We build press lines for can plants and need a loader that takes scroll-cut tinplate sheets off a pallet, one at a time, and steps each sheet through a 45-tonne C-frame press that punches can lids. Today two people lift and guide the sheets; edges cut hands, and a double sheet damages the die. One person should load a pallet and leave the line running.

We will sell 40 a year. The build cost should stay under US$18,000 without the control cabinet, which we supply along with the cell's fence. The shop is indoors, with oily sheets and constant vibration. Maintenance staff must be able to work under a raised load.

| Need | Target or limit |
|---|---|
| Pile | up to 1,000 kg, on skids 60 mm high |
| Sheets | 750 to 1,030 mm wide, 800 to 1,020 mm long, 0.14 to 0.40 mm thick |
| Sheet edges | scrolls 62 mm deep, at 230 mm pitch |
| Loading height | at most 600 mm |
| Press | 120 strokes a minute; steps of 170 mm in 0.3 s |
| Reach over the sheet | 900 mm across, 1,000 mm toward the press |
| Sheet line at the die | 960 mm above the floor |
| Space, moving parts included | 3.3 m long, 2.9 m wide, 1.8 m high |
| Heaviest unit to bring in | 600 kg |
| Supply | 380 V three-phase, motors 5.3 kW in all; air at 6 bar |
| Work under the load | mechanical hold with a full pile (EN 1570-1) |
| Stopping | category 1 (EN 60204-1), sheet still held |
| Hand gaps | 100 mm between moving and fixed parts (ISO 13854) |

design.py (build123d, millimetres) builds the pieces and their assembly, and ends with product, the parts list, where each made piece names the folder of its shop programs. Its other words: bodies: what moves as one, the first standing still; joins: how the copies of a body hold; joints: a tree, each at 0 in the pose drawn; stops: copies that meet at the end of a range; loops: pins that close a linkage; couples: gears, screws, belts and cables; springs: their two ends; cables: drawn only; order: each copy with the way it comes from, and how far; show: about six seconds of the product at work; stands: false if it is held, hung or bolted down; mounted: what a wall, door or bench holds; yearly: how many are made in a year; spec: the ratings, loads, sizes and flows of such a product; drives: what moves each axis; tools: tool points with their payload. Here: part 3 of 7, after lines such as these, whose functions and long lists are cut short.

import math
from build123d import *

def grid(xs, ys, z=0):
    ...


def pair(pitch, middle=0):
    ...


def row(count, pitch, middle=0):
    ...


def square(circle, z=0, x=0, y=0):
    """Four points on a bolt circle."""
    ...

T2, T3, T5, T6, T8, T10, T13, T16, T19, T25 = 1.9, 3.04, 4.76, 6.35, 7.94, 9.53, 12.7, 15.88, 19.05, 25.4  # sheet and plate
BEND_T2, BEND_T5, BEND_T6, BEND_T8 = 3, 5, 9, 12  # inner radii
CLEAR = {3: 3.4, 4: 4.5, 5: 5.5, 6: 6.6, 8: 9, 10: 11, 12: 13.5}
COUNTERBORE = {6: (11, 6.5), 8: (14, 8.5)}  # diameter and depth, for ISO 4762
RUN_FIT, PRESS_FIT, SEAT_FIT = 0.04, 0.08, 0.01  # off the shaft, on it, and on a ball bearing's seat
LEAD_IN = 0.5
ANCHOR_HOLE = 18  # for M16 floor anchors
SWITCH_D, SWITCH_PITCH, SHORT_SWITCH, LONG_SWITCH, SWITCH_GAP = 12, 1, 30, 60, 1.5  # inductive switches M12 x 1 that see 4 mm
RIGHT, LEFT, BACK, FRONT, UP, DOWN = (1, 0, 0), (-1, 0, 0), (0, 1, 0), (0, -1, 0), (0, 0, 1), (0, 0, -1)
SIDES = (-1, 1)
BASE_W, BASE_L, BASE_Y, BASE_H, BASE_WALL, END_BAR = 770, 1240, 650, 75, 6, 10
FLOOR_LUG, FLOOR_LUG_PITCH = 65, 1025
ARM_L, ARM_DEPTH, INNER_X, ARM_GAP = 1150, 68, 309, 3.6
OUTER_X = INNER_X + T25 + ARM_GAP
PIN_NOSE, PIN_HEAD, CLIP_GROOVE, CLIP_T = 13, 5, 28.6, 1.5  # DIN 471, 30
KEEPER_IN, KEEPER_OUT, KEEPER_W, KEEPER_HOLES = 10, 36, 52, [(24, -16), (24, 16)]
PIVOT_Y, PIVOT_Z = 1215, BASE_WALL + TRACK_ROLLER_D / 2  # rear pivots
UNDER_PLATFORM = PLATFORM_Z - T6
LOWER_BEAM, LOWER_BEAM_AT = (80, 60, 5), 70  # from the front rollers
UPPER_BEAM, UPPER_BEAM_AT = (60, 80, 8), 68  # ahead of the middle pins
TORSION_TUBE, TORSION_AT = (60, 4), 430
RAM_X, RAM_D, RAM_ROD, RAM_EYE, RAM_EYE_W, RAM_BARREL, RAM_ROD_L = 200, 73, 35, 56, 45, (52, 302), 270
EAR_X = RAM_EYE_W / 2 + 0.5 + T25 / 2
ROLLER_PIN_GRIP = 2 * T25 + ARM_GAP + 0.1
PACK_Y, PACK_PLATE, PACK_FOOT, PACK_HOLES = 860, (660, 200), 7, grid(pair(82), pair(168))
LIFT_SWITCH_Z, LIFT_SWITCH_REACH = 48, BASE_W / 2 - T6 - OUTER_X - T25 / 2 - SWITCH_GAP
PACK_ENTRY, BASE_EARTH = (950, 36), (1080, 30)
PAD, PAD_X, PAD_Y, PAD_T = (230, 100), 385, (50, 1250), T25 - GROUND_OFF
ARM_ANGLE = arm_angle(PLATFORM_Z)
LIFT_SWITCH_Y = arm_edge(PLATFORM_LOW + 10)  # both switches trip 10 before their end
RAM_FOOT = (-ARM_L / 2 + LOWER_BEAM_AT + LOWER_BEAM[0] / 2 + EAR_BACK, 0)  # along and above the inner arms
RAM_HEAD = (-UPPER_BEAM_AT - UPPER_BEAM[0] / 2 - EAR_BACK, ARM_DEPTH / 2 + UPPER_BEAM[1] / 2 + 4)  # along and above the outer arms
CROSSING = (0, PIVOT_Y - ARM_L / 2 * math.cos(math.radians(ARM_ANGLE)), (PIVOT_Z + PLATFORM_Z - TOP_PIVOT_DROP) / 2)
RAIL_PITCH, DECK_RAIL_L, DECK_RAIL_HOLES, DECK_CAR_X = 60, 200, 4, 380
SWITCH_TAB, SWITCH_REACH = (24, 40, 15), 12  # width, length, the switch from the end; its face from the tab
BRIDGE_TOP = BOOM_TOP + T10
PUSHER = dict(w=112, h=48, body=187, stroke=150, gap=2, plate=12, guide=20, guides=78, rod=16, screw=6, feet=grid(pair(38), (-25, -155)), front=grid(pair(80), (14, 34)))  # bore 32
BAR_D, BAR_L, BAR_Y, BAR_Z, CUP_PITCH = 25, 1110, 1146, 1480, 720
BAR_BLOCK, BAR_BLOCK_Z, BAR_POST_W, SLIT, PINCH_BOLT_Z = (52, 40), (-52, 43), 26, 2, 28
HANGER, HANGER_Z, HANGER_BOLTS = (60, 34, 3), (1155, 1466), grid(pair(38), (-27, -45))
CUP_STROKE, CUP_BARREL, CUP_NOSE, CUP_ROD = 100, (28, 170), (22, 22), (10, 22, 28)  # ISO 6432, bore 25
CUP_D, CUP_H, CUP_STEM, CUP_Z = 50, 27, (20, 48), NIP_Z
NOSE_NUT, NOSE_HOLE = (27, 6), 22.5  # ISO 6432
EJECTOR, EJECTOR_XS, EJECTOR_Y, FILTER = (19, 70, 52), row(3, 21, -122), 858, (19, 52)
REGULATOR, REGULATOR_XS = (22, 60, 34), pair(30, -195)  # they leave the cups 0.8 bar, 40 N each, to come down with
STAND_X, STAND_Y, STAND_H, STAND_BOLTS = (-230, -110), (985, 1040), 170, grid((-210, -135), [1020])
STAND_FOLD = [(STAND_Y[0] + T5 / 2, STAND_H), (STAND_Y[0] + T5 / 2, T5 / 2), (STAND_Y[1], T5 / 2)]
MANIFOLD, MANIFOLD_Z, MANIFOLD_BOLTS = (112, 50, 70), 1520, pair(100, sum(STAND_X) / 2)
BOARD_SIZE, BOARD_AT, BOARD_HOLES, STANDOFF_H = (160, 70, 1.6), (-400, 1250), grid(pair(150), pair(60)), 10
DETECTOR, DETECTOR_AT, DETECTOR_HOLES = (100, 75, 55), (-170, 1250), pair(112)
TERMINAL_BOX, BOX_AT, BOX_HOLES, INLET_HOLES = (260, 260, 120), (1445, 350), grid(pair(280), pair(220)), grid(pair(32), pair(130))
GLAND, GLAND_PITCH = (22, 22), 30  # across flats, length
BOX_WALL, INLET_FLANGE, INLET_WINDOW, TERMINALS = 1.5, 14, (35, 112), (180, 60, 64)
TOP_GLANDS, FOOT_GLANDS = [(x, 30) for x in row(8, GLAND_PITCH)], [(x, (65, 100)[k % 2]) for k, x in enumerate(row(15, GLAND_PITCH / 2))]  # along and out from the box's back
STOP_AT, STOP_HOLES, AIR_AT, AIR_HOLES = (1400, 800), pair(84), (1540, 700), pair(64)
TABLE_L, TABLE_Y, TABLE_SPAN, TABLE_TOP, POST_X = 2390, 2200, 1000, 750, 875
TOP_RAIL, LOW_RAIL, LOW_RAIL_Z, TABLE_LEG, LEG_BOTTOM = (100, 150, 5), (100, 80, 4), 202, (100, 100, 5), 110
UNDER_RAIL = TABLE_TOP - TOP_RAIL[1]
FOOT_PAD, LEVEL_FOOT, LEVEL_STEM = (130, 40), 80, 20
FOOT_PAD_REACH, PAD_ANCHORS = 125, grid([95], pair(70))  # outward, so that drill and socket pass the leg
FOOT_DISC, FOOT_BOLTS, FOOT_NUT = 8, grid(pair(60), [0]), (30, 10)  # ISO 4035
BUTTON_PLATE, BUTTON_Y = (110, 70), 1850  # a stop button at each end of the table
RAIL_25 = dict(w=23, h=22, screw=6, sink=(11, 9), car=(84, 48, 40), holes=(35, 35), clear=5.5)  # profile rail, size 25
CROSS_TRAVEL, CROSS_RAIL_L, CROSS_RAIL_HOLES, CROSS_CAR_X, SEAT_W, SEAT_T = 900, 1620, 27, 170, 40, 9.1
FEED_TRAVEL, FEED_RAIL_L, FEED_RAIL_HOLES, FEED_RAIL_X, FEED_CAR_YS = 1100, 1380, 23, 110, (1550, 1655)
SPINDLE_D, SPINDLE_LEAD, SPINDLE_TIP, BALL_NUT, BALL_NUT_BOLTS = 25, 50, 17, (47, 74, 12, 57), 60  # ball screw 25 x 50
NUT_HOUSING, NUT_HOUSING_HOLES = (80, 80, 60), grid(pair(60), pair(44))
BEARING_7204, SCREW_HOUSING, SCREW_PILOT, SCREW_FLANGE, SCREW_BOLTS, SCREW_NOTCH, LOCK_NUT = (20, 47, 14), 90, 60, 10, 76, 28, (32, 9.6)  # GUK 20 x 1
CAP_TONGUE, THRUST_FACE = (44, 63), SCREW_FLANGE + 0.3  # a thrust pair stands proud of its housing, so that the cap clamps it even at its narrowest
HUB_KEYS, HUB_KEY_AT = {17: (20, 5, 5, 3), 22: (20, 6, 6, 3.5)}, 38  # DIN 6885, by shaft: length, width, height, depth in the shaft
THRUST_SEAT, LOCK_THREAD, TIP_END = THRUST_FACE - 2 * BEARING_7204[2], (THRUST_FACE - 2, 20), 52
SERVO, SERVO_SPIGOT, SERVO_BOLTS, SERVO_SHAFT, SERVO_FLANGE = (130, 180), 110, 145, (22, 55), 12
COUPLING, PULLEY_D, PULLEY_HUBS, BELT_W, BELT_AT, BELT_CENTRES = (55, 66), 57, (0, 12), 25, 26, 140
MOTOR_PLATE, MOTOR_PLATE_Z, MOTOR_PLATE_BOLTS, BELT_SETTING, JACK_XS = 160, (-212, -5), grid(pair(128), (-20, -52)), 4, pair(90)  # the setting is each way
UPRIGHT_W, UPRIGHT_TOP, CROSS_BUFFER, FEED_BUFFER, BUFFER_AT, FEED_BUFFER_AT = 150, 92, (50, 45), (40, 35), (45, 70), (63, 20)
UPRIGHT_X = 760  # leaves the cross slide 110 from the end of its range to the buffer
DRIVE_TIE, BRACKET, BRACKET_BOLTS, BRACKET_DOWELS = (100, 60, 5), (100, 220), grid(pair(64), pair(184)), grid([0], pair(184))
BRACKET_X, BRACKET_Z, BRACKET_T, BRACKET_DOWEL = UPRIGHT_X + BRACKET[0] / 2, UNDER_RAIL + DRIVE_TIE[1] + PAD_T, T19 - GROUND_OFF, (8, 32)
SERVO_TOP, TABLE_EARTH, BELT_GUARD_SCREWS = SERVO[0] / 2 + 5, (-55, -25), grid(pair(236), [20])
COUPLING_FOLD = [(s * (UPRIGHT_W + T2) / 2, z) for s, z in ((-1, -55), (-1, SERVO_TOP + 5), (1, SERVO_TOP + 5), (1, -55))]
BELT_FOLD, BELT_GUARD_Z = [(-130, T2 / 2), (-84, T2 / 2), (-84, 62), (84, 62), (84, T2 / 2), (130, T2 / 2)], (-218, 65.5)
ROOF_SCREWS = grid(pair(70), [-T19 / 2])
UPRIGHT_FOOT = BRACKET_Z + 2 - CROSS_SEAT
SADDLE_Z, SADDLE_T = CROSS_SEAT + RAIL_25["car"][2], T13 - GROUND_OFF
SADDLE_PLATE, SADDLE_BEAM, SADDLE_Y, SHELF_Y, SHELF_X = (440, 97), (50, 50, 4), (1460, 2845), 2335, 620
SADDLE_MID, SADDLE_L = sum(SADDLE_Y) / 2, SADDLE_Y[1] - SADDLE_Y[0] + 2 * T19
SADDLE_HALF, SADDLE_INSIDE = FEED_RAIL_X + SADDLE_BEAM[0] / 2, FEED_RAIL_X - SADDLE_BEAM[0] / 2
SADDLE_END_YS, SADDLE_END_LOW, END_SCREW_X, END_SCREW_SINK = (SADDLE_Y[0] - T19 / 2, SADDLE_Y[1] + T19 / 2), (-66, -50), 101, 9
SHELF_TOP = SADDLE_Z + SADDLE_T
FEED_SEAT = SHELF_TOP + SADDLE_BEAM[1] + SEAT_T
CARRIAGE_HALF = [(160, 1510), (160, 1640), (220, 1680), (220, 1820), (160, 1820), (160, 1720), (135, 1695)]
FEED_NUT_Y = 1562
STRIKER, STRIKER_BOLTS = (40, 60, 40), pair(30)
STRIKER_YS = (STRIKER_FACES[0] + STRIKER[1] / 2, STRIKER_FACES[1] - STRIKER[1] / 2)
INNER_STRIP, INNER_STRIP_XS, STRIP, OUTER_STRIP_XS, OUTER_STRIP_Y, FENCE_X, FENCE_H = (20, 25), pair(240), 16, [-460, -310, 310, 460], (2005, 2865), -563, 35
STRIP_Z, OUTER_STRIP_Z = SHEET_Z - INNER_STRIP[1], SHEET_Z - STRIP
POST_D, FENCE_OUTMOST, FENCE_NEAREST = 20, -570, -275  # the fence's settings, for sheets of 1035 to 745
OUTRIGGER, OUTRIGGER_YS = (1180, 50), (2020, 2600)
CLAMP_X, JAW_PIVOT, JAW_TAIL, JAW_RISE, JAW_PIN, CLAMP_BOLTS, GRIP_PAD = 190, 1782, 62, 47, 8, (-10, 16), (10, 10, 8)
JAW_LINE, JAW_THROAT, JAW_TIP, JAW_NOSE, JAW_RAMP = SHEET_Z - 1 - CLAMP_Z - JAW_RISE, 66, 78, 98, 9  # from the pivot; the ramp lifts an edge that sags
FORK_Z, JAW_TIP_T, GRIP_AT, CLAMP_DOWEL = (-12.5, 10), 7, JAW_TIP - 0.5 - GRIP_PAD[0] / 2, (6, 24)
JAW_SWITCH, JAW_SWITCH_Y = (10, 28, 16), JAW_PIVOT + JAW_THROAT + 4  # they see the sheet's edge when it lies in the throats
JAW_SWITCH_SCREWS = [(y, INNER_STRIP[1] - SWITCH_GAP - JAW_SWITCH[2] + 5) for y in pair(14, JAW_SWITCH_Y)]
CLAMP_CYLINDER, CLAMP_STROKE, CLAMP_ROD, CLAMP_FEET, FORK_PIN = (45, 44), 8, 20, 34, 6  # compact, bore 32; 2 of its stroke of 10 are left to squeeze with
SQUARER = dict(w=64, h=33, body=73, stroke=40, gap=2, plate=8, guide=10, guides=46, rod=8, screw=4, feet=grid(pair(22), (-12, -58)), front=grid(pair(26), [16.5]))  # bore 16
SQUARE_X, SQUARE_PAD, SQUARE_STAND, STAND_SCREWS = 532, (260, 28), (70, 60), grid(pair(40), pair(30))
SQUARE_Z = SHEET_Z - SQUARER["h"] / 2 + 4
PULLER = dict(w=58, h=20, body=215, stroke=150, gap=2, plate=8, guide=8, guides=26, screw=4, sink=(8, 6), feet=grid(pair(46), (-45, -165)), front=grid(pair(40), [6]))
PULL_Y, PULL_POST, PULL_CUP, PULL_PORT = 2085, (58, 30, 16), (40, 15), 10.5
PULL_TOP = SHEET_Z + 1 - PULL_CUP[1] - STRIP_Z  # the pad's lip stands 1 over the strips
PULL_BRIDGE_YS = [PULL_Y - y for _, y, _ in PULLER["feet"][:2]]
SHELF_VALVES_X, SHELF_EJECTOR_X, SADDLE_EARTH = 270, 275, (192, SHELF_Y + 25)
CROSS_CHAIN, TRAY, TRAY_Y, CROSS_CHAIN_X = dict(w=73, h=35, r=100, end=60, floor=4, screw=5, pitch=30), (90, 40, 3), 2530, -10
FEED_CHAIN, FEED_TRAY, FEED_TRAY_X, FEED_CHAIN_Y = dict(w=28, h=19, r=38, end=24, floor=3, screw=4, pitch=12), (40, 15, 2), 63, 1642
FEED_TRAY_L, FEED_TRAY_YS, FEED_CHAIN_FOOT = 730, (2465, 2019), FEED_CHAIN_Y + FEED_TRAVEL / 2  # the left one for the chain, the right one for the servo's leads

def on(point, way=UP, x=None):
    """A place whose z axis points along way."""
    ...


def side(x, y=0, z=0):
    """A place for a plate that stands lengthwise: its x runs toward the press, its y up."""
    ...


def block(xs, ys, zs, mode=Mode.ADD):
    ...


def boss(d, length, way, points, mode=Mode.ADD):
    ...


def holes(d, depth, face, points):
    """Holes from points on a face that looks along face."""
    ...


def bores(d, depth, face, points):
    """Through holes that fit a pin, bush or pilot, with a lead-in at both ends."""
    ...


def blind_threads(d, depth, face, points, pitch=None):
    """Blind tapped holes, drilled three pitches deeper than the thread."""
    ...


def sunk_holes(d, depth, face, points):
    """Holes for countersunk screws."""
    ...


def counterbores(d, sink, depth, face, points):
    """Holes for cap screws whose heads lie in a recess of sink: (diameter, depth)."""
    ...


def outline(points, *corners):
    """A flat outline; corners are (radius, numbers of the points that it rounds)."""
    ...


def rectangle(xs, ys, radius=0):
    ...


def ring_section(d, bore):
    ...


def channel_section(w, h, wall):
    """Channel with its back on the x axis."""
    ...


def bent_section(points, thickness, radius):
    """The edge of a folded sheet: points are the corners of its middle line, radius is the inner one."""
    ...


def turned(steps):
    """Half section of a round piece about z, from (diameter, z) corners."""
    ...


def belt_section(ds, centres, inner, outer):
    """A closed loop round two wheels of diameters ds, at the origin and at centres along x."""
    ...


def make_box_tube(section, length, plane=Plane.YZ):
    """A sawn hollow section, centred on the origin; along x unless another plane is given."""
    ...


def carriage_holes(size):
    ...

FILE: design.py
def make_guided_body(size):
    """Stands on z = 0; its rods come out of y = 0 toward +y."""
    with BuildPart() as p:
        block(pair(size["w"]), (-size["body"], 0), (0, size["h"]))
        for x in pair(size["w"] * 0.55):
            block(pair(4, x), (-size["body"], 0), (size["h"] - 3, size["h"]), Mode.SUBTRACT)  # reed switch grooves
        holes(size["guide"] + 0.06, size["body"], BACK, [(x, 0, size["h"] / 2) for x in pair(size["guides"])])
        holes(CLEAR[size["screw"]], size["h"], DOWN, size["feet"])
        if "rod" in size:
            holes(size["rod"] + 0.06, size["stroke"] + 20, BACK, [(0, 0, size["h"] / 2)])
        else:  # a flat twin-rod cylinder
            holes(*size["sink"], UP, [(x, y, size["h"]) for x, y, _ in size["feet"]])
    return p.part


def make_guided_slide(size):
    face = size["gap"] + size["plate"]
    with BuildPart() as p:
        block(pair(size["w"] - 2), (size["gap"], face), (2, size["h"] - 2))
        boss(size["guide"], size["body"], FRONT, [(x, size["gap"], size["h"] / 2) for x in pair(size["guides"])])
        if "rod" in size:
            boss(size["rod"], size["stroke"] + 20 + size["gap"], FRONT, [(0, size["gap"], size["h"] / 2)])
        holes(size["screw"], size["plate"] - 1, BACK, [(x, face, z) for x, z, _ in size["front"]])
    return p.part


def split_block(width, bottom, bolts):
    """A block round the cross bar (the x axis), slit above it and drawn shut by screws from the front."""
    half = BAR_BLOCK[1] / 2
    block(pair(width), pair(BAR_BLOCK[1]), (bottom, BAR_BLOCK_Z[1]))
    bores(BAR_D, width, RIGHT, [(width / 2, 0, 0)])
    holes(6, BAR_BLOCK[1], BACK, [(x, half, PINCH_BOLT_Z) for x in bolts])
    holes(CLEAR[6], half, FRONT, [(x, -half, PINCH_BOLT_Z) for x in bolts])
    holes(11, 7, FRONT, [(x, -half, PINCH_BOLT_Z) for x in bolts])
    block(pair(width), pair(SLIT), (0, BAR_BLOCK_Z[1]), Mode.SUBTRACT)


def make_bar_post():
    with BuildPart() as p:
        split_block(BAR_POST_W, BRIDGE_TOP + 2 - BAR_Z, [0])
        holes(CLEAR[6], BAR_BLOCK[1], BACK, [(0, BAR_BLOCK[1] / 2, BRIDGE_TOP + z - BAR_Z) for _, z, _ in PUSHER["front"][:2]])
    return p.part


def make_cup_block():
    with BuildPart() as p:
        split_block(BAR_BLOCK[0], BAR_BLOCK_Z[0], pair(28))
        blind_threads(6, 15, BACK, [(x, BAR_BLOCK[1] / 2, z) for x, z, _ in HANGER_BOLTS])
    return p.part


def make_cross_bar():
    with BuildPart() as p:
        boss(BAR_D, BAR_L, RIGHT, [(-BAR_L / 2, 0, 0)])
    return p.part


def make_hanger():
    """Along z from its lower end; the back is on y = 0, the flanges point to -y."""
    with BuildPart() as p:
        extrude(Rot(0, 0, 180) * channel_section(*HANGER), HANGER_Z[1] - HANGER_Z[0])
        holes(CLEAR[6], HANGER[2], BACK, [(x, 0, BAR_Z + z - HANGER_Z[0]) for x, z, _ in HANGER_BOLTS])
    return p.part


def make_hanger_foot():
    with BuildPart() as p:
        extrude(rectangle(pair(HANGER[0] - 2 * HANGER[2] - 0.2), pair(BAR_BLOCK[1]), 2), T13)
        holes(NOSE_HOLE, T13, DOWN, [(0, 0, 0)])
    return p.part


def make_cup_cylinder():
    """Its shoulder is on z = 0, the nose points down."""
    d, length = CUP_BARREL
    with BuildPart() as p:
        revolve(turned([(0, -CUP_NOSE[1]), (CUP_NOSE[0], -CUP_NOSE[1]), (CUP_NOSE[0], 0), (d + 4, 0), (d + 4, 18), (d, 20), (d, length - 20), (d + 4, length - 18), (d + 4, length),
                        (CUP_NOSE[0], length), (CUP_NOSE[0], length + 18), (0, length + 18)]), Axis.Z)
        boss(12, 28, FRONT, [(0, 0, z) for z in (9, length - 9)])  # flow controls in the G1/8 ports
        block(pair(14), (-d / 2 - 10, -d / 2 + 2), pair(28, length - 62))  # reed switch
        holes(CUP_ROD[0] + 0.06, CUP_NOSE[1] + CUP_STROKE + 30, DOWN, [(0, 0, -CUP_NOSE[1])])
    return p.part


def make_cup_rod():
    with BuildPart() as p:
        boss(CUP_ROD[0], CUP_STROKE + 30 + CUP_ROD[1] + CUP_ROD[2], UP, [(0, 0, -CUP_ROD[1] - CUP_ROD[2])])
    return p.part


def make_cup_stem():
    """The cup screws into z = 0; the side port leads the vacuum to it."""
    d, length = CUP_STEM
    with BuildPart() as p:
        boss(d, length, UP, [(0, 0, 0)])
        chamfer(p.edges(), 1)
        holes(10, 15, UP, [(0, 0, length)])
        holes(8.8, 19, UP, [(0, 0, length)])
        holes(10, 10, DOWN, [(0, 0, 0)])
        holes(9, 22, DOWN, [(0, 0, 0)])
        holes(5, d / 2, FRONT, [(0, -d / 2, 17)])
    return p.part


def make_cup():
    """Bellows cup; the lip is on z = 0."""
    with BuildPart() as p:
        revolve(turned([(CUP_D, 0), (CUP_D, 1.5), (30, 8), (CUP_D - 6, 13), (CUP_D - 6, 15), (22, 21), (18, 21), (18, CUP_H), (10, CUP_H), (10, CUP_H + 8), (5, CUP_H + 8),
                        (5, 18), (20, 18),
                        (CUP_D - 14, 14), (22, 8), (CUP_D - 4, 0)]), Axis.Z)
    return p.part


def make_fitting():
    """Push-in fitting M5 for 6 tube; it bears on z = 0."""
    with BuildPart() as p:
        revolve(turned([(2.5, -4), (5, -4), (5, 0), (8, 0), (8, 3), (11, 4), (11, 18), (6, 18), (6, 6), (2.5, 6)]), Axis.Z)
    return p.part


def make_ejector():
    with BuildPart() as p:
        block(pair(EJECTOR[0]), pair(EJECTOR[1]), (0, 5))
        block(pair(EJECTOR[0]), pair(EJECTOR[1] - 26), (5, EJECTOR[2]))
        holes(CLEAR[4], 5, DOWN, grid([0], pair(EJECTOR[1] - 12)))
        holes(10, 10, UP, [(0, 0, EJECTOR[2])])
    return p.part


def make_regulator():
    w, length, high = REGULATOR
    with BuildPart() as p:
        block(pair(w), pair(length), (0, 5))
        block(pair(w), pair(length - 26), (5, high))
        boss(w - 4, 22, UP, [(0, 0, high)])  # setting knob
        holes(CLEAR[4], 5, DOWN, grid([0], pair(length - 12)))
    return p.part


def make_filter():
    with BuildPart() as p:
        boss(*FILTER, UP, [(0, 0, 0)])
        fillet(p.edges(), 4)
        boss(10, 8, DOWN, [(0, 0, 0)])
    return p.part


def make_valve_stand():
    with BuildPart() as p:
        extrude(Plane.YZ.offset(STAND_X[0]) * bent_section(STAND_FOLD, T5, BEND_T5), STAND_X[1] - STAND_X[0], dir=RIGHT)
        holes(CLEAR[6], T5, DOWN, STAND_BOLTS)
        holes(4, T5, FRONT, [(x, STAND_Y[0], MANIFOLD_Z - BRIDGE_TOP) for x in MANIFOLD_BOLTS])
    return p.part


def make_manifold():
    """Its back is on z = 0: a base with six solenoid valves and their fittings."""
    w, deep, high = MANIFOLD
    with BuildPart() as p:
        block(pair(w), pair(high - 20), (0, 12))
        for x in row(6, 15):
            block(pair(13, x), pair(high), (12, deep - 12))
            boss(10, 12, UP, grid([x], pair(20), deep - 12))
        holes(CLEAR[4], 12, DOWN, grid(pair(MANIFOLD_BOLTS[1] - MANIFOLD_BOLTS[0]), [0]))
    return p.part


# ================================================================ electrics and air
def make_junction_board():
    with BuildPart() as p:
        extrude(rectangle(pair(BOARD_SIZE[0]), pair(BOARD_SIZE[1])), BOARD_SIZE[2])
        holes(3.2, BOARD_SIZE[2], DOWN, BOARD_HOLES)
    return p.part


def make_standoff(d, flats, height):
    with BuildPart() as p:
        with BuildSketch():
            RegularPolygon(flats / 2, 6, major_radius=False)
        extrude(amount=height)
        boss(d, 1.5 * d, DOWN, [(0, 0, 0)])
        holes(d, 2 * d + 1, UP, [(0, 0, height)])
    return p.part


def make_detector():
    w, high, deep = DETECTOR
    with BuildPart() as p:
        block(pair(w + 24), pair(20), (0, 4))
        block(pair(w), (14 - high / 2, high / 2), (0, deep))
        block(pair(w), (-high / 2, 14 - high / 2), (0, deep - 18))  # terminal row
        for x in row(3, 26):
            block(pair(11, x), pair(11, 18), (deep, deep + 1))  # keys
        holes(CLEAR[4], 4, DOWN, grid(DETECTOR_HOLES, [0]))
    return p.part


def make_terminal_box():
    """Its back is on z = 0, and y is up; the inlet is screwed to its +x wall."""
    w, high, deep = TERMINAL_BOX
    with BuildPart() as p:
        extrude(rectangle(pair(w), pair(high), 4), deep - 3)
        extrude(Plane.XY.offset(deep - 3) * rectangle(pair(w - 6), pair(high - 6), 4), 3)  # lid
        block((BOX_WALL - w / 2, w / 2 - INLET_FLANGE), pair(high - 2 * BOX_WALL), (BOX_WALL, deep - 3 - BOX_WALL), Mode.SUBTRACT)
        block((0, w / 2), pair(INLET_WINDOW[1]), pair(INLET_WINDOW[0], deep / 2), Mode.SUBTRACT)
        block(pair(TERMINALS[0], -INLET_FLANGE), pair(TERMINALS[1]), (BOX_WALL, TERMINALS[2]))  # rows of terminals
        for y in pair(2 * BOX_HOLES[-1][1]):
            extrude(rectangle(pair(w + 40), pair(20, y), 4), 4)  # wall straps
        for way, glands in ((BACK, TOP_GLANDS), (FRONT, FOOT_GLANDS)):
            with BuildSketch(*[Plane(on((x, way[1] * high / 2, z), way, RIGHT)) for x, z in glands]):
                RegularPolygon(GLAND[0] / 2, 6, major_radius=False)
            extrude(amount=GLAND[1])
        holes(CLEAR[6], 4, DOWN, BOX_HOLES)
        holes(4, 12, RIGHT, [(w / 2, y, deep / 2 + z) for z, y, _ in INLET_HOLES])
    return p.part


def make_inlet():
    with BuildPart() as p:
        extrude(rectangle(pair(46), pair(144), 4), 5)
        extrude(rectangle(pair(43), pair(118), 5), 58)
        holes(CLEAR[4], 5, DOWN, INLET_HOLES)
    return p.part


def make_stop_button():
    with BuildPart() as p:
        extrude(rectangle(pair(96), pair(20), 4), 4)
        extrude(rectangle(pair(68), pair(68), 6), 54)
        boss(22, 14, UP, [(0, 0, 54)])
        boss(40, 12, UP, [(0, 0, 66)])
        holes(CLEAR[5], 4, DOWN, grid(STOP_HOLES, [0]))
    return p.part


def make_air_unit():
    with BuildPart() as p:
        extrude(rectangle(pair(78), pair(30), 4), 4)
        block(pair(50), pair(44), (4, 58))
        boss(40, 100, FRONT, [(0, -22, 32)])  # filter bowl
        boss(34, 48, BACK, [(0, 22, 32)])  # regulator knob
        boss(40, 18, UP, [(0, 0, 58)])  # gauge
        boss(14, 17, RIGHT, [(25, -14, 44)])
        boss(11, 40, FRONT, [(35, -14, 44)])  # elbow with the plug for the shop's air
        holes(CLEAR[5], 4, DOWN, grid(AIR_HOLES, [0]))
    return p.part


# ================================================================ table frame
def make_top_rail():
    return make_box_tube(TOP_RAIL, TABLE_L - 2 * T5)


def make_top_rail_cap():
    with BuildPart() as p:
        extrude(rectangle(pair(TOP_RAIL[0]), pair(TOP_RAIL[1]), 1.5 * TOP_RAIL[2]), T5 / 2, both=True)
    return p.part


def make_low_rail():
    return make_box_tube(LOW_RAIL, TABLE_L - 2 * TABLE_LEG[0])


def make_table_leg():
    return make_box_tube(TABLE_LEG, UNDER_RAIL - LEG_BOTTOM, Plane.XY)


def make_table_post():
    return make_box_tube(TABLE_LEG, UNDER_RAIL - LOW_RAIL_Z - LOW_RAIL[1] / 2, Plane.XY)


def make_table_tie():
    return make_box_tube(TABLE_LEG, TABLE_SPAN - TOP_RAIL[0], Plane.ZX)


def make_drive_tie():
    return make_box_tube((DRIVE_TIE[1], DRIVE_TIE[0], DRIVE_TIE[2]), TABLE_SPAN - TOP_RAIL[0], Plane.ZX)

def make_button_plate():
    with BuildPart() as p:
        extrude(rectangle(pair(BUTTON_PLATE[0]), pair(BUTTON_PLATE[1]), 5), T13)
        holes(5, T13, DOWN, grid(STOP_HOLES, [0]))
    return p.part


def make_cable_tray():
    """The trough of the cross slide's energy chain."""
    with BuildPart() as p:
        extrude(Plane.YZ * channel_section(*TRAY), UPRIGHT_X + DRIVE_TIE[0], both=True)
        holes(CROSS_CHAIN["screw"], TRAY[2], DOWN, grid(pair(CROSS_CHAIN["pitch"], CROSS_CHAIN_X), [0]))
    return p.part


def make_chain_end(size):
    """End bracket of an energy chain that runs along x; its floor bears on z = 0."""
    with BuildPart() as p:
        extrude(Plane.YZ * channel_section(size["w"], size["h"], size["floor"]), size["end"] / 2, both=True)
        sunk_holes(size["screw"], size["floor"], UP, grid(pair(size["pitch"]), [0], size["floor"]))
    return p.part


def make_leg_plate():
    with BuildPart() as p:
        extrude(rectangle(pair(TABLE_LEG[0]), pair(TABLE_LEG[1]), 1.5 * TABLE_LEG[2]), T19)
        holes(LEVEL_STEM, T19, DOWN, [(0, 0, 0)])
    return p.part


def make_level_foot():
    with BuildPart() as p:
        revolve(turned([(0, 0), (LEVEL_FOOT, 0), (LEVEL_FOOT, FOOT_DISC), (44, FOOT_DISC), (34, 22), (LEVEL_STEM, 22), (LEVEL_STEM, 110), (0, 110)]), Axis.Z)
        holes(CLEAR[8], FOOT_DISC, DOWN, FOOT_BOLTS)
    return p.part


def make_foot_pad():
    with BuildPart() as p:
        block((-FOOT_PAD[0] / 2, FOOT_PAD_REACH), pair(FOOT_PAD[0]), (0, FOOT_PAD[1]))
        blind_threads(8, 15, UP, [(x, y, FOOT_PAD[1]) for x, y, _ in FOOT_BOLTS])
        holes(ANCHOR_HOLE, FOOT_PAD[1], DOWN, PAD_ANCHORS)
    return p.part


def rail_seat(length, count, end_screws=()):
    """Both seats of a slide are ground in one setting after welding."""
    with BuildPart() as p:
        extrude(rectangle(pair(length), pair(SEAT_W)), SEAT_T)
        holes(RAIL_25["screw"], SEAT_T, DOWN, grid(row(count, RAIL_PITCH), [0]))
        if end_screws:
            holes(8, SEAT_T, DOWN, end_screws)
    return p.part


def make_cross_seat():
    return rail_seat(CROSS_RAIL_L, CROSS_RAIL_HOLES)


def make_feed_seat():
    return rail_seat(SADDLE_L, FEED_RAIL_HOLES, grid(pair(SADDLE_L - T19), [FEED_RAIL_X - END_SCREW_X]))


def make_bracket_pad():
    """Ground with the cross slide's rail seats."""
    with BuildPart() as p:
        extrude(rectangle(pair(BRACKET[0]), pair(BRACKET[1]), 3), PAD_T)
        holes(10, PAD_T, DOWN, BRACKET_BOLTS)
        holes(BRACKET_DOWEL[0], PAD_T, DOWN, BRACKET_DOWELS)
    return p.part


def make_bracket_base():
    """With its uprights a small weldment that fits the mill. It is lined up with the rails on its pad, screwed down, and then dowelled."""
    with BuildPart() as p:
        extrude(rectangle(pair(BRACKET[0]), pair(BRACKET[1]), 3), BRACKET_T)
        holes(CLEAR[10], BRACKET_T, DOWN, BRACKET_BOLTS)
        holes(BRACKET_DOWEL[0], BRACKET_T, DOWN, BRACKET_DOWELS)
    return p.part


def screw_plate(points, buffer):
    """A 19 plate with a bore at the origin for a bearing housing; the screw drops in through the notch above it."""
    extrude(outline(points), T19 / 2, both=True)
    bores(SCREW_PILOT, T19, UP, [(0, 0, T19 / 2)])
    block(pair(SCREW_NOTCH), (0, 200), pair(T19), Mode.SUBTRACT)
    holes(6, T19, UP, square(SCREW_BOLTS, T19 / 2))
    holes(8, T19, UP, [(*buffer, T19 / 2)])


def make_upright():
    with BuildPart() as p:
        screw_plate([(-UPRIGHT_W / 2, UPRIGHT_FOOT), (UPRIGHT_W / 2, UPRIGHT_FOOT), (UPRIGHT_W / 2, UPRIGHT_TOP), (-UPRIGHT_W / 2, UPRIGHT_TOP)], BUFFER_AT)
        holes(6, T19, UP, [(*TABLE_EARTH, T19 / 2)])
    return p.part


def make_servo_upright():
    with BuildPart() as p:
        extrude(rectangle(pair(UPRIGHT_W), (UPRIGHT_FOOT, SERVO_TOP), 3), T16 / 2, both=True)
        bores(SERVO_SPIGOT, T16, UP, [(0, 0, T16 / 2)])
        holes(8, T16, UP, square(SERVO_BOLTS, T16 / 2))
        for s in SIDES:
            blind_threads(5, 10, (s, 0, 0), [(s * UPRIGHT_W / 2, 0, 0)])
    return p.part


def make_coupling_guard():
    """Straddles the servo's upright, whose middle is the origin, and reaches along -z to the bearing's."""
    with BuildPart() as p:
        extrude(Plane.XY.offset(T16 / 2) * bent_section(COUPLING_FOLD, T2, BEND_T2), BRACKET[0] + T16 - 1, dir=DOWN)
        holes(CLEAR[5], UPRIGHT_W + 2 * T2, RIGHT, [(UPRIGHT_W / 2 + T2, 0, 0)])
    return p.part


def make_belt_guard():
    """Its flanges lie on y = 0; the feed screw is the y axis. It comes off downward."""
    with BuildPart() as p:
        extrude(Plane.XY.offset(BELT_GUARD_Z[0]) * bent_section(BELT_FOLD, T2, BEND_T2), BELT_GUARD_Z[1] - BELT_GUARD_Z[0], dir=UP)
        holes(CLEAR[5], T2, FRONT, [(x, 0, z) for x, z, _ in BELT_GUARD_SCREWS])
    return p.part


def make_belt_guard_end():
    """Fills the guard's section."""
    half, depth = BELT_FOLD[3][0] - T2 / 2, BELT_FOLD[3][1] - T2 / 2
    with BuildPart() as p:
        extrude(outline([(-half, 0), (half, 0), (half, depth), (-half, depth)], (BEND_T2, (2, 3))), T2)
    return p.part


def make_belt_roof():
    with BuildPart() as p:
        extrude(rectangle(pair(2 * BELT_FOLD[3][0] + T2), (-T19, BELT_FOLD[3][1] + T2 / 2), 3), T2)
        holes(CLEAR[5], T2, DOWN, ROOF_SCREWS)
    return p.part


def make_switch_tab():
    """The switch is at the origin."""
    w, h, top = SWITCH_TAB
    with BuildPart() as p:
        extrude(rectangle(pair(w), (top - h, top), 3), T6)
        holes(SWITCH_D, T6, DOWN, [(0, 0, 0)])
    return p.part


# ================================================================ ball screw drives: both slides share these
def make_screw_housing():
    """The flange bears on z = 0; bearings go in from +z. The bore is H7, and the cap clamps a thrust pair that stands back to back."""
    bore, floor = BEARING_7204[1], THRUST_SEAT
    with BuildPart() as p:
        revolve(turned([(bore + 1, SCREW_FLANGE), (SCREW_HOUSING, SCREW_FLANGE), (SCREW_HOUSING, 0), (SCREW_PILOT - RUN_FIT, 0), (SCREW_PILOT - RUN_FIT, floor - 3),
                        (SCREW_PILOT - 2, floor - 4),
                        (40, floor - 4), (40, floor), (bore, floor), (bore, SCREW_FLANGE - LEAD_IN)]), Axis.Z)
        holes(CLEAR[6], SCREW_FLANGE, DOWN, square(SCREW_BOLTS))
    return p.part


def make_screw_cap():
    """Its tongue keeps fingers out of the plate's notch."""
    with BuildPart() as p:
        with BuildSketch():
            Circle(SCREW_HOUSING / 2)
            Rectangle(*CAP_TONGUE, align=(Align.CENTER, Align.MIN))
        extrude(amount=T6)
        holes(40, T6, DOWN, [(0, 0, 0)])
        holes(CLEAR[6], T6, DOWN, square(SCREW_BOLTS))
    return p.part


def key_seat(d):
    """The place of the key on a shaft about z; it looks along -y."""
    return on((0, HUB_KEYS[d][3] - d / 2, HUB_KEY_AT), FRONT, UP)


def shaft_keyway(d):
    with BuildSketch(Plane(key_seat(d)), mode=Mode.PRIVATE) as s:
        SlotOverall(*HUB_KEYS[d][:2])
    extrude(s.sketch, d / 2, mode=Mode.SUBTRACT)


def hub_keyway(d, zs):
    _, width, height, depth = HUB_KEYS[d]
    block(pair(width + 0.02), (depth - height - 0.3 - d / 2, 0), zs, Mode.SUBTRACT)


def make_ball_screw(span):
    """Along z; the plates' outer faces are at z = 0 (driven end) and z = -span. At each end the thread runs on under a thrust pair, so that the lock nut preloads it."""
    d, (start, end) = BEARING_7204[0], LOCK_THREAD
    journal = [(d, end), (d, start), (d + SEAT_FIT, start), (d + SEAT_FIT, THRUST_SEAT), (SPINDLE_D, THRUST_SEAT)]
    far_journal = [(size, -span - z) for size, z in reversed(journal)]
    with BuildPart() as p:
        revolve(turned([(0, TIP_END), (SPINDLE_TIP - 0.02, TIP_END), (SPINDLE_TIP - 0.02, end), *journal, *far_journal, (0, -span - end)]), Axis.Z)
        shaft_keyway(SPINDLE_TIP)
    return p.part


def make_ball_nut():
    d, flange, lip, length = BALL_NUT
    with BuildPart() as p:
        boss(flange, lip, UP, [(0, 0, 0)])
        boss(d - 0.02, length - lip, DOWN, [(0, 0, 0)])
        holes(SPINDLE_D + 0.06, length, UP, [(0, 0, lip)])
        holes(CLEAR[6], lip, DOWN, square(BALL_NUT_BOLTS))
    return p.part


def make_nut_housing():
    """The screw is the z axis; the slide lies on +y."""
    w, h, length = NUT_HOUSING
    with BuildPart() as p:
        Box(w, h, length)
        bores(BALL_NUT[0], length, UP, [(0, 0, length / 2)])
        blind_threads(6, 15, UP, square(BALL_NUT_BOLTS, length / 2))
        blind_threads(8, 20, BACK, [(x, h / 2, z) for x, z, _ in NUT_HOUSING_HOLES])
    return p.part


def make_servo_case():
    """The flange bears on z = 0, the shaft points to +z; its sockets look along +x."""
    size, length = SERVO
    with BuildPart() as p:
        extrude(rectangle(pair(size), pair(size), 8), -SERVO_FLANGE)
        with BuildSketch():
            RegularPolygon(size / 2 - 2, 8, major_radius=False, rotation=22.5)
        extrude(amount=40 - length)
        boss(96, 40, DOWN, [(0, 0, 40 - length)])  # encoder cover
        boss(SERVO_SPIGOT - 0.03, 5, UP, [(0, 0, 0)])
        boss(30, size / 2 + 22, RIGHT, [(0, 0, -105)])  # power socket
        boss(22, size / 2 + 10, RIGHT, [(0, 0, 20 - length)])  # encoder socket
        holes(SERVO_SHAFT[0] + 0.06, 65, UP, [(0, 0, 5)])
        holes(CLEAR[8], SERVO_FLANGE, UP, square(SERVO_BOLTS))
    return p.part


def make_servo_rotor():
    with BuildPart() as p:
        boss(SERVO_SHAFT[0] - 0.02, SERVO_SHAFT[1] + 59.9, DOWN, [(0, 0, SERVO_SHAFT[1])])
        shaft_keyway(SERVO_SHAFT[0])
    return p.part


def make_coupling():
    """The screw's end goes into z = 0."""
    d, length = COUPLING
    with BuildPart() as p:
        boss(d, length, UP, [(0, 0, 0)])
        holes(SPINDLE_TIP, length / 2, DOWN, [(0, 0, 0)])
        holes(SERVO_SHAFT[0], length / 2, UP, [(0, 0, length)])
        hub_keyway(SPINDLE_TIP, (0, length / 2))
        hub_keyway(SERVO_SHAFT[0], (length / 2, length))
        holes(6, d / 2, BACK, [(0, d / 2, z) for z in (12, length - 12)])
    return p.part


def pulley_screw(hub):
    """The mouth of a pulley's set screw: in its hub, or between its teeth if it has none."""
    return (23, 0, -2 - hub / 2) if hub else (PULLEY_D / 2, 0, BELT_W / 2)


def make_pulley(bore, hub, flange_at):
    """The belt runs from z = 0, between the screw pulley's flange and the servo pulley's."""
    mouth = pulley_screw(hub)
    with BuildPart() as p:
        extrude(Plane.XY.offset(-2) * ring_section(PULLEY_D, bore), BELT_W + 4)
        extrude(Plane.XY.offset(flange_at) * ring_section(PULLEY_D + 7, bore), 1.5)
        if hub:
            extrude(Plane.XY.offset(-2) * ring_section(2 * mouth[0], bore), -hub)
        hub_keyway(bore, (-2 - hub, BELT_W + 2))
        holes(6, mouth[0], RIGHT, [mouth])
    return p.part


def make_belt():
    with BuildPart() as p:
        extrude(belt_section([PULLEY_D] * 2, BELT_CENTRES, 0, 2.5), BELT_W)
    return p.part


# ================================================================ saddle (cross slide)
def make_saddle_plate():
    """Its underside, the other's and the nut plate's are ground in one setting after welding, and then drilled."""
    with BuildPart() as p:
        extrude(rectangle(pair(SADDLE_PLATE[0]), pair(SADDLE_PLATE[1]), 5), SADDLE_T)
        holes(CLEAR[6], SADDLE_T, DOWN, [(s * CROSS_CAR_X + x, y, 0) for s in SIDES for x, y, _ in carriage_holes(RAIL_25)])
    return p.part


def make_nut_plate():
    with BuildPart() as p:
        extrude(rectangle(pair(2 * SADDLE_HALF), pair(SADDLE_PLATE[1]), 5), SADDLE_T)
        holes(CLEAR[8], SADDLE_T, DOWN, [(v, u, 0) for u, v, _ in NUT_HOUSING_HOLES])
        holes(FEED_CHAIN["screw"], SADDLE_T, DOWN, grid([-FEED_TRAY_X], pair(FEED_CHAIN["pitch"], FEED_CHAIN_FOOT - TABLE_Y)))
    return p.part


def make_chain_plate():
    with BuildPart() as p:
        extrude(rectangle(pair(2 * SADDLE_HALF), pair(OUTRIGGER[1]), 5), T13)
        holes(CROSS_CHAIN["screw"], T13, DOWN, grid(pair(CROSS_CHAIN["pitch"], CROSS_CHAIN_X), [0]))
    return p.part


def make_feed_tray():
    """Along x."""
    with BuildPart() as p:
        extrude(Plane.YZ * channel_section(*FEED_TRAY), FEED_TRAY_L / 2, both=True)
        holes(CLEAR[FEED_CHAIN["screw"]], FEED_TRAY[2], DOWN, grid(pair(FEED_CHAIN["pitch"], FEED_CHAIN_FOOT - FEED_TRAY_YS[0]), [0]))
    return p.part


def make_shelf():
    with BuildPart() as p:
        extrude(rectangle((-SADDLE_HALF, SHELF_X), pair(SADDLE_PLATE[1]), 5), T13)
        holes(CLEAR[6], T13, DOWN, [(SQUARE_X + SQUARE_STAND[0] / 2 + x, y, 0) for x, y, _ in STAND_SCREWS])
        holes(4, T13, DOWN, grid(pair(MANIFOLD_BOLTS[1] - MANIFOLD_BOLTS[0], SHELF_VALVES_X), [0]) + grid([SHELF_EJECTOR_X], pair(EJECTOR[1] - 12)))
        holes(6, T13, DOWN, [(SADDLE_EARTH[0], SADDLE_EARTH[1] - SHELF_Y, 0)])
    return p.part


def make_saddle_beam():
    return make_box_tube(SADDLE_BEAM, SADDLE_L, Plane.ZX)


def saddle_end(low):
    """The screw is at the origin. The shoulders are milled in one setting with the bore, and are screwed down on the ground rail seats."""
    top, neck = STRIP_Z - FEED_SEAT, SADDLE_INSIDE - 1
    half = [(neck, low), (neck, 0), (SADDLE_HALF, 0), (SADDLE_HALF, top)]
    screw_plate(half + [(-x, y) for x, y in reversed(half)], FEED_BUFFER_AT)
    counterbores(8, (COUNTERBORE[8][0], END_SCREW_SINK), top, BACK, grid(pair(2 * END_SCREW_X), [top]))
    blind_threads(5, 17, BACK, grid(INNER_STRIP_XS, [top]))


def make_saddle_front():
    with BuildPart() as p:
        saddle_end(SADDLE_END_LOW[0])
        holes(8, T19, UP, [(x, z, T19 / 2) for x, z, _ in MOTOR_PLATE_BOLTS])
        blind_threads(6, 16, FRONT, grid(JACK_XS, [SADDLE_END_LOW[0]]))
        blind_threads(5, 10, BACK, [(x, STRIP_Z - FEED_SEAT, 0) for x, _, _ in ROOF_SCREWS])
        blind_threads(5, 10, UP, [(x, z, T19 / 2) for x, z, _ in BELT_GUARD_SCREWS])
    return p.part


def make_saddle_rear():
    with BuildPart() as p:
        saddle_end(SADDLE_END_LOW[1])
    return p.part


def make_motor_plate():
    """The feed screw is at the origin. Two jack screws push the servo down along the slots, to tension the belt."""
    (low, top), gap = MOTOR_PLATE_Z, SCREW_HOUSING / 2 + 3
    half = [(MOTOR_PLATE / 2, low), (MOTOR_PLATE / 2, top), (gap, top), (gap, -gap - BELT_SETTING)]
    with BuildPart() as p:
        extrude(outline(half + [(-x, y) for x, y in reversed(half)], (5, (0, 1, 2, 5, 6, 7)), (15, (3, 4))), T13)
        bores(SERVO_SPIGOT, T13, UP, [(0, -BELT_CENTRES, T13)])
        holes(8, T13, UP, square(SERVO_BOLTS, T13, 0, -BELT_CENTRES))
        with BuildSketch():
            with Locations(*MOTOR_PLATE_BOLTS):
                SlotCenterToCenter(2 * BELT_SETTING, CLEAR[8], rotation=90)
        extrude(amount=T13, mode=Mode.SUBTRACT)
    return p.part


def make_outrigger():
    """The fence and the left strips are set along the slot, so that the sheet just fits at the end of the side squarer's stroke."""
    with BuildPart() as p:
        extrude(rectangle(pair(OUTRIGGER[0]), pair(OUTRIGGER[1]), 5), T13)
        holes(CLEAR[8], T13, DOWN, grid(OUTER_STRIP_XS[2:], [0]))
        with BuildSketch():
            with Locations(((FENCE_OUTMOST + FENCE_NEAREST) / 2, 0)):
                SlotCenterToCenter(FENCE_NEAREST - FENCE_OUTMOST, CLEAR[8])
        extrude(amount=T13, mode=Mode.SUBTRACT)
    return p.part


def make_strip_post():
    with BuildPart() as p:
        boss(POST_D, OUTER_STRIP_Z - SHELF_TOP, UP, [(0, 0, 0)])
        blind_threads(8, 15, DOWN, [(0, 0, 0)])
        blind_threads(5, 17, UP, [(0, 0, OUTER_STRIP_Z - SHELF_TOP)])
    return p.part


def support_strip(width, height, ys, screw_ys):
    block(pair(width), ys, (0, height))
    sunk_holes(5, height, UP, grid([0], screw_ys, height))


def make_inner_strip():
    with BuildPart() as p:
        support_strip(*INNER_STRIP, pair(SADDLE_L, SADDLE_MID), SADDLE_END_YS)
        blind_threads(5, 12, DOWN, grid([0], PULL_BRIDGE_YS))
        for s in SIDES:
            blind_threads(3, 7, (s, 0, 0), [(s * INNER_STRIP[0] / 2, y, z) for y, z in JAW_SWITCH_SCREWS])
    return p.part


def make_outer_strip():
    with BuildPart() as p:
        support_strip(STRIP, STRIP, OUTER_STRIP_Y, OUTRIGGER_YS)
    return p.part


def make_fence():
    with BuildPart() as p:
        support_strip(STRIP, FENCE_H, OUTER_STRIP_Y, OUTRIGGER_YS)
    return p.part


def make_jaw_switch():
    """Its screws lie in z = 0, and its back on x = 0; it looks up."""
    w, length, high = JAW_SWITCH
    with BuildPart() as p:
        block((0, w), pair(length), (-5, high - 5))
        holes(CLEAR[3], w, LEFT, [(0, y - JAW_SWITCH_Y, 0) for y, _ in JAW_SWITCH_SCREWS])
    return p.part


def make_square_stand():
    h = SQUARE_Z - SHELF_TOP
    with BuildPart() as p:
        block((0, SQUARE_STAND[0]), pair(SQUARE_STAND[1]), (0, h))
        blind_threads(6, 14, DOWN, [(SQUARE_STAND[0] / 2 + x, y, 0) for x, y, _ in STAND_SCREWS])
        blind_threads(SQUARER["screw"], 10, UP, [(-y, x, h) for x, y, _ in SQUARER["feet"]])
    return p.part


def make_square_pad():
    with BuildPart() as p:
        extrude(rectangle(pair(SQUARE_PAD[0]), pair(SQUARE_PAD[1]), 4), T6)
        sunk_holes(SQUARER["screw"], T6, UP, [(x, 0, T6) for x, _, _ in SQUARER["front"]])
    return p.part


def make_pull_bridge():
    """Hangs under the inner strips, from z = 0."""
    with BuildPart() as p:
        extrude(rectangle(pair(2 * INNER_STRIP_XS[1] + INNER_STRIP[0]), (PULL_BRIDGE_YS[0] - 15, PULL_BRIDGE_YS[1] + 15), 5), -T6)
        sunk_holes(5, T6, DOWN, grid(INNER_STRIP_XS, PULL_BRIDGE_YS, -T6))
        holes(PULLER["screw"], T6, UP, [(x, PULL_Y - y, 0) for x, y, _ in PULLER["feet"]])
    return p.part


def make_pull_post():
    """Carries the suction pad that draws the sheet into the jaws; z = 0 is the cylinder's underside."""
    w, length, high = PULL_POST
    with BuildPart() as p:
        block(pair(w), pair(length), (PULL_TOP - high, PULL_TOP))
        holes(CLEAR[4], length, FRONT, [(x, -length / 2, z) for x, z, _ in PULLER["front"]])
        holes(10, 6, UP, [(0, 0, PULL_TOP)])
        holes(9, high - 4, UP, [(0, 0, PULL_TOP)])
        holes(5, length / 2, FRONT, [(0, -length / 2, PULL_TOP - PULL_PORT)])
    return p.part


def make_pull_cup():
    """Flat cup; the lip is on z = 0."""
    d, high = PULL_CUP
    with BuildPart() as p:
        revolve(turned([(d, 0), (d, 1), (18, 8), (18, high), (10, high), (10, high + 5), (5, high + 5), (5, 5), (14, 5), (d - 4, 0)]), Axis.Z)
    return p.part


# ================================================================ feed slide and clamps
def make_carriage_plate():
    """The screws' heads are sunk, since it passes under the back squarer."""
    with BuildPart() as p:
        extrude(outline(CARRIAGE_HALF + [(-x, y) for x, y in reversed(CARRIAGE_HALF)], (8, range(2 * len(CARRIAGE_HALF)))), T16)
        counterbores(6, COUNTERBORE[6], T16, UP, [(s * FEED_RAIL_X + u, y + v, T16) for s in SIDES for y in FEED_CAR_YS for u, v, _ in carriage_holes(RAIL_25)])
        counterbores(8, COUNTERBORE[8], T16, UP, [(u, FEED_NUT_Y + v, T16) for u, v, _ in NUT_HOUSING_HOLES])
        counterbores(8, COUNTERBORE[8], T16, UP, [(FEED_BUFFER_AT[0], y + v, T16) for y in STRIKER_YS for v in STRIKER_BOLTS])
        holes(FEED_CHAIN["screw"], T16, DOWN, grid([-FEED_TRAY_X], pair(FEED_CHAIN["pitch"], FEED_CHAIN_Y)))
        for x in pair(2 * CLAMP_X):
            holes(CLEAR[6], T16, DOWN, [(x, JAW_PIVOT + y, 0) for y in CLAMP_BOLTS])
            holes(CLAMP_DOWEL[0], T16, DOWN, [(x, JAW_PIVOT + sum(CLAMP_BOLTS) / 2, 0)])
            holes(CLAMP_ROD + 3, T16, DOWN, [(x, JAW_PIVOT - JAW_TAIL, 0)])
            holes(5, T16, DOWN, grid(pair(CLAMP_FEET, x), pair(CLAMP_FEET, JAW_PIVOT - JAW_TAIL)))
    return p.part


def make_striker():
    """Hangs from z = 0; it works the feed slide's switches, and meets a buffer."""
    with BuildPart() as p:
        block(pair(STRIKER[0]), pair(STRIKER[1]), (-STRIKER[2], 0))
        blind_threads(8, 20, UP, grid([0], STRIKER_BOLTS))
    return p.part


def make_clamp_body():
    """Lower jaw and fork in one; the pivot is the z axis, and the sheet lies toward +x. A ramp leads it onto the hardened anvil, with no step on its way to the throat."""
    bed, chin, (floor, top) = -JAW_RISE, JAW_LINE - 13, FORK_Z
    with BuildPart() as p:
        extrude(outline([(-20, bed), (28, bed), (34, chin), (JAW_NOSE, chin), (JAW_NOSE, JAW_LINE - JAW_RAMP), (JAW_TIP, JAW_LINE), (JAW_THROAT, JAW_LINE), (JAW_THROAT, top),
                         (-20, top)], (4, (7, 8))), T25 / 2, both=True)
        block((-20, JAW_THROAT), FORK_Z, pair(T10 + 0.3), Mode.SUBTRACT)
        holes(JAW_PIN - 0.03, T25, UP, [(0, 0, T25 / 2)])
        blind_threads(6, 12, FRONT, [(x, bed, 0) for x in CLAMP_BOLTS])
        holes(CLAMP_DOWEL[0], floor - bed, FRONT, [(sum(CLAMP_BOLTS) / 2, bed, 0)])
    return p.part


def make_jaw():
    """The forked tail takes the cylinder's pin."""
    face, half, tail = JAW_LINE + GRIP_PAD[2], FORK_PIN / 2 + 0.05, -JAW_TAIL - 8
    with BuildPart() as p:
        extrude(outline([(tail, -9), (JAW_THROAT - 3, -9), (JAW_THROAT + 1, face), (JAW_TIP, face), (JAW_TIP, face + JAW_TIP_T), (JAW_THROAT + 1, face + JAW_TIP_T),
                         (JAW_THROAT - 12, 9), (tail, 9), (tail, half), (8 - JAW_TAIL, half), (8 - JAW_TAIL, -half), (tail, -half)], (half - 0.05, (9, 10))), T10 / 2, both=True)
        holes(JAW_PIN + 0.1, T10, UP, [(0, 0, T10 / 2)])
        holes(CLEAR[4], JAW_TIP_T, FRONT, [(GRIP_AT, face, 0)])
    return p.part


def make_grip_pad():
    with BuildPart() as p:
        block(pair(GRIP_PAD[0]), pair(GRIP_PAD[1]), (0, GRIP_PAD[2]))
        holes(4, 6, UP, [(0, 0, GRIP_PAD[2])])
    return p.part


def make_clamp_cylinder():
    """Hangs from z = 0."""
    size, length = CLAMP_CYLINDER
    with BuildPart() as p:
        extrude(rectangle(pair(size), pair(size), 5), -length)
        holes(CLAMP_ROD + 0.06, length - 8, UP, [(0, 0, 0)])
        holes(CLEAR[5], length, UP, grid(pair(CLAMP_FEET), pair(CLAMP_FEET)))
    return p.part


def make_clamp_rod():
    """Piston rod with its fork and pin."""
    pin = T16 + JAW_RISE
    with BuildPart() as p:
        boss(CLAMP_ROD, pin + 9 + CLAMP_CYLINDER[1] - 8 - CLAMP_STROKE, DOWN, [(0, 0, pin + 9)])
        block(pair(T10 + 0.3), pair(CLAMP_ROD), (pin - 13, pin + 9), Mode.SUBTRACT)
        boss(FORK_PIN, CLAMP_ROD - 2, RIGHT, [(1 - CLAMP_ROD / 2, 0, pin)])
    return p.part


# ================================================================ where the copies stand
AT, SCREWS = {}, {}


def screws(name, standard, d, length, places):
    SCREWS[name], AT[name] = (standard, d, length), places


def faced(places, points, way=UP):
    """Places at points of each of the pieces that stand at places."""
    return [place * on(p, way) for place in places for p in points]


def placed(name, piece):
    return [at * piece for at in AT[name]]


# ---------------------------------------------------------------- lift
INNER, OUTER = Pos(CROSSING) * Rot(ARM_ANGLE, 0, 0), Pos(CROSSING) * Rot(-ARM_ANGLE, 0, 0)
FOOT_PIN, HEAD_PIN = (INNER * Pos(0, *RAM_FOOT)).position, (OUTER * Pos(0, *RAM_HEAD)).position
RAM_WAY = (HEAD_PIN - FOOT_PIN).normalized()
LOW_AXLE, HIGH_AXLE = (INNER * Pos(0, -ARM_L / 2, 0)).position, (OUTER * Pos(0, -ARM_L / 2, 0)).position
TOP_PIVOT = (INNER * Pos(0, ARM_L / 2, 0)).position
INNER_FACE, OUTER_FACE = INNER_X - T25 / 2, OUTER_X + T25 / 2
AT["Switch angle"] = [Pos(-BASE_W / 2, BASE_Y, 0)]
AT["Base angle"] = [Pos(BASE_W / 2, BASE_Y, 0) * Rot(0, 0, 180)]
AT["End bar"] = [Pos(0, y, BASE_H / 2) for y in pair(BASE_L - END_BAR, BASE_Y)]
AT["Floor lug"] = [on((s * BASE_W / 2, y, 0), UP, (s, 0, 0)) for s in SIDES for y in pair(FLOOR_LUG_PITCH, BASE_Y)]
AT["Base lug"] = [side(s * INNER_X, PIVOT_Y, PIVOT_Z) for s in SIDES]
AT["Pack plate"] = [Pos(0, PACK_Y, BASE_WALL)]
AT["Power pack"] = [Pos(0, PACK_Y, BASE_WALL + T10)]
screws("Pack screw", "ISO4762", 8, 16, faced(AT["Power pack"], [(x, y, PACK_FOOT) for x, y, _ in PACK_HOLES]))
AT["Lift switch"] = [on((T6 - BASE_W / 2, LIFT_SWITCH_Y, LIFT_SWITCH_Z), LEFT)]
AT["Base grommet"] = [side(-BASE_W / 2, *PACK_ENTRY)]
AT["Earth stud"] = [on((-BASE_W / 2, *BASE_EARTH), LEFT)]
AT["Inner arm"] = [INNER * side(s * INNER_X) for s in SIDES]
AT["Outer arm"] = [OUTER * side(s * OUTER_X) for s in SIDES]
AT["Lower beam"] = [INNER * Pos(0, LOWER_BEAM_AT - ARM_L / 2, 0)]
AT["Upper beam"] = [OUTER * Pos(0, -UPPER_BEAM_AT, (ARM_DEPTH + UPPER_BEAM[1]) / 2)]
AT["Inner tube"] = [INNER * Pos(0, TORSION_AT, 0)]
AT["Outer tube"] = [OUTER * Pos(0, TORSION_AT, 0)]
AT["Ear"] = [frame * on((s * RAM_X + e * EAR_X, *pin), RIGHT, nose) for frame, pin, nose in ((INNER, RAM_FOOT, BACK), (OUTER, RAM_HEAD, FRONT)) for s in SIDES for e in SIDES]
AT["Pivot pin"] = [*[on((s * INNER_FACE, PIVOT_Y, PIVOT_Z), (-s, 0, 0), FRONT) for s in SIDES],
                   *[INNER * on((s * INNER_FACE, y, 0), (-s, 0, 0), FRONT) for y in (0, ARM_L / 2) for s in SIDES]]
AT["Ram pin"] = [frame * on((s * (RAM_X - EAR_X - T25 / 2), *pin), (-s, 0, 0), nose) for frame, pin, nose in ((INNER, RAM_FOOT, BACK), (OUTER, RAM_HEAD, FRONT)) for s in SIDES]
AT["Keeper"] = AT["Pivot pin"] + AT["Ram pin"]
screws("Keeper screw", "ISO4762", 8, 20, faced(AT["Keeper"], [(u, v, T6) for u, v in KEEPER_HOLES]))
AT["Track roller"] = [on((s * x, axle.Y, axle.Z), RIGHT) for x, axle in ((OUTER_X, LOW_AXLE), (INNER_X, HIGH_AXLE)) for s in SIDES]
AT["Roller pin"] = [*[on((s * OUTER_FACE, LOW_AXLE.Y, LOW_AXLE.Z), (s, 0, 0)) for s in SIDES], *[on((s * INNER_FACE, HIGH_AXLE.Y, HIGH_AXLE.Z), (-s, 0, 0)) for s in SIDES]]
AT["Circlip"] = [at * Pos(0, 0, -ROLLER_PIN_GRIP - 0.05 - CLIP_T) for at in AT["Roller pin"]]

AT["Bush"] = [*[on((s * (OUTER_X - T25 / 2), y, z), (-s, 0, 0)) for _, y, z in ((0, PIVOT_Y, PIVOT_Z), CROSSING, TOP_PIVOT, LOW_AXLE) for s in SIDES],
              *[on((s * (INNER_X + T25 / 2), HIGH_AXLE.Y, HIGH_AXLE.Z), (s, 0, 0)) for s in SIDES]]
AT["Ram barrel"] = [on(FOOT_PIN + Vector(s * RAM_X, 0, 0), (-s, 0, 0), RAM_WAY) for s in SIDES]
AT["Ram rod"] = [on(HEAD_PIN + Vector(s * RAM_X, 0, 0), (-s, 0, 0), RAM_WAY) for s in SIDES]
AT["Platform plate"] = [Pos(0, 0, UNDER_PLATFORM)]
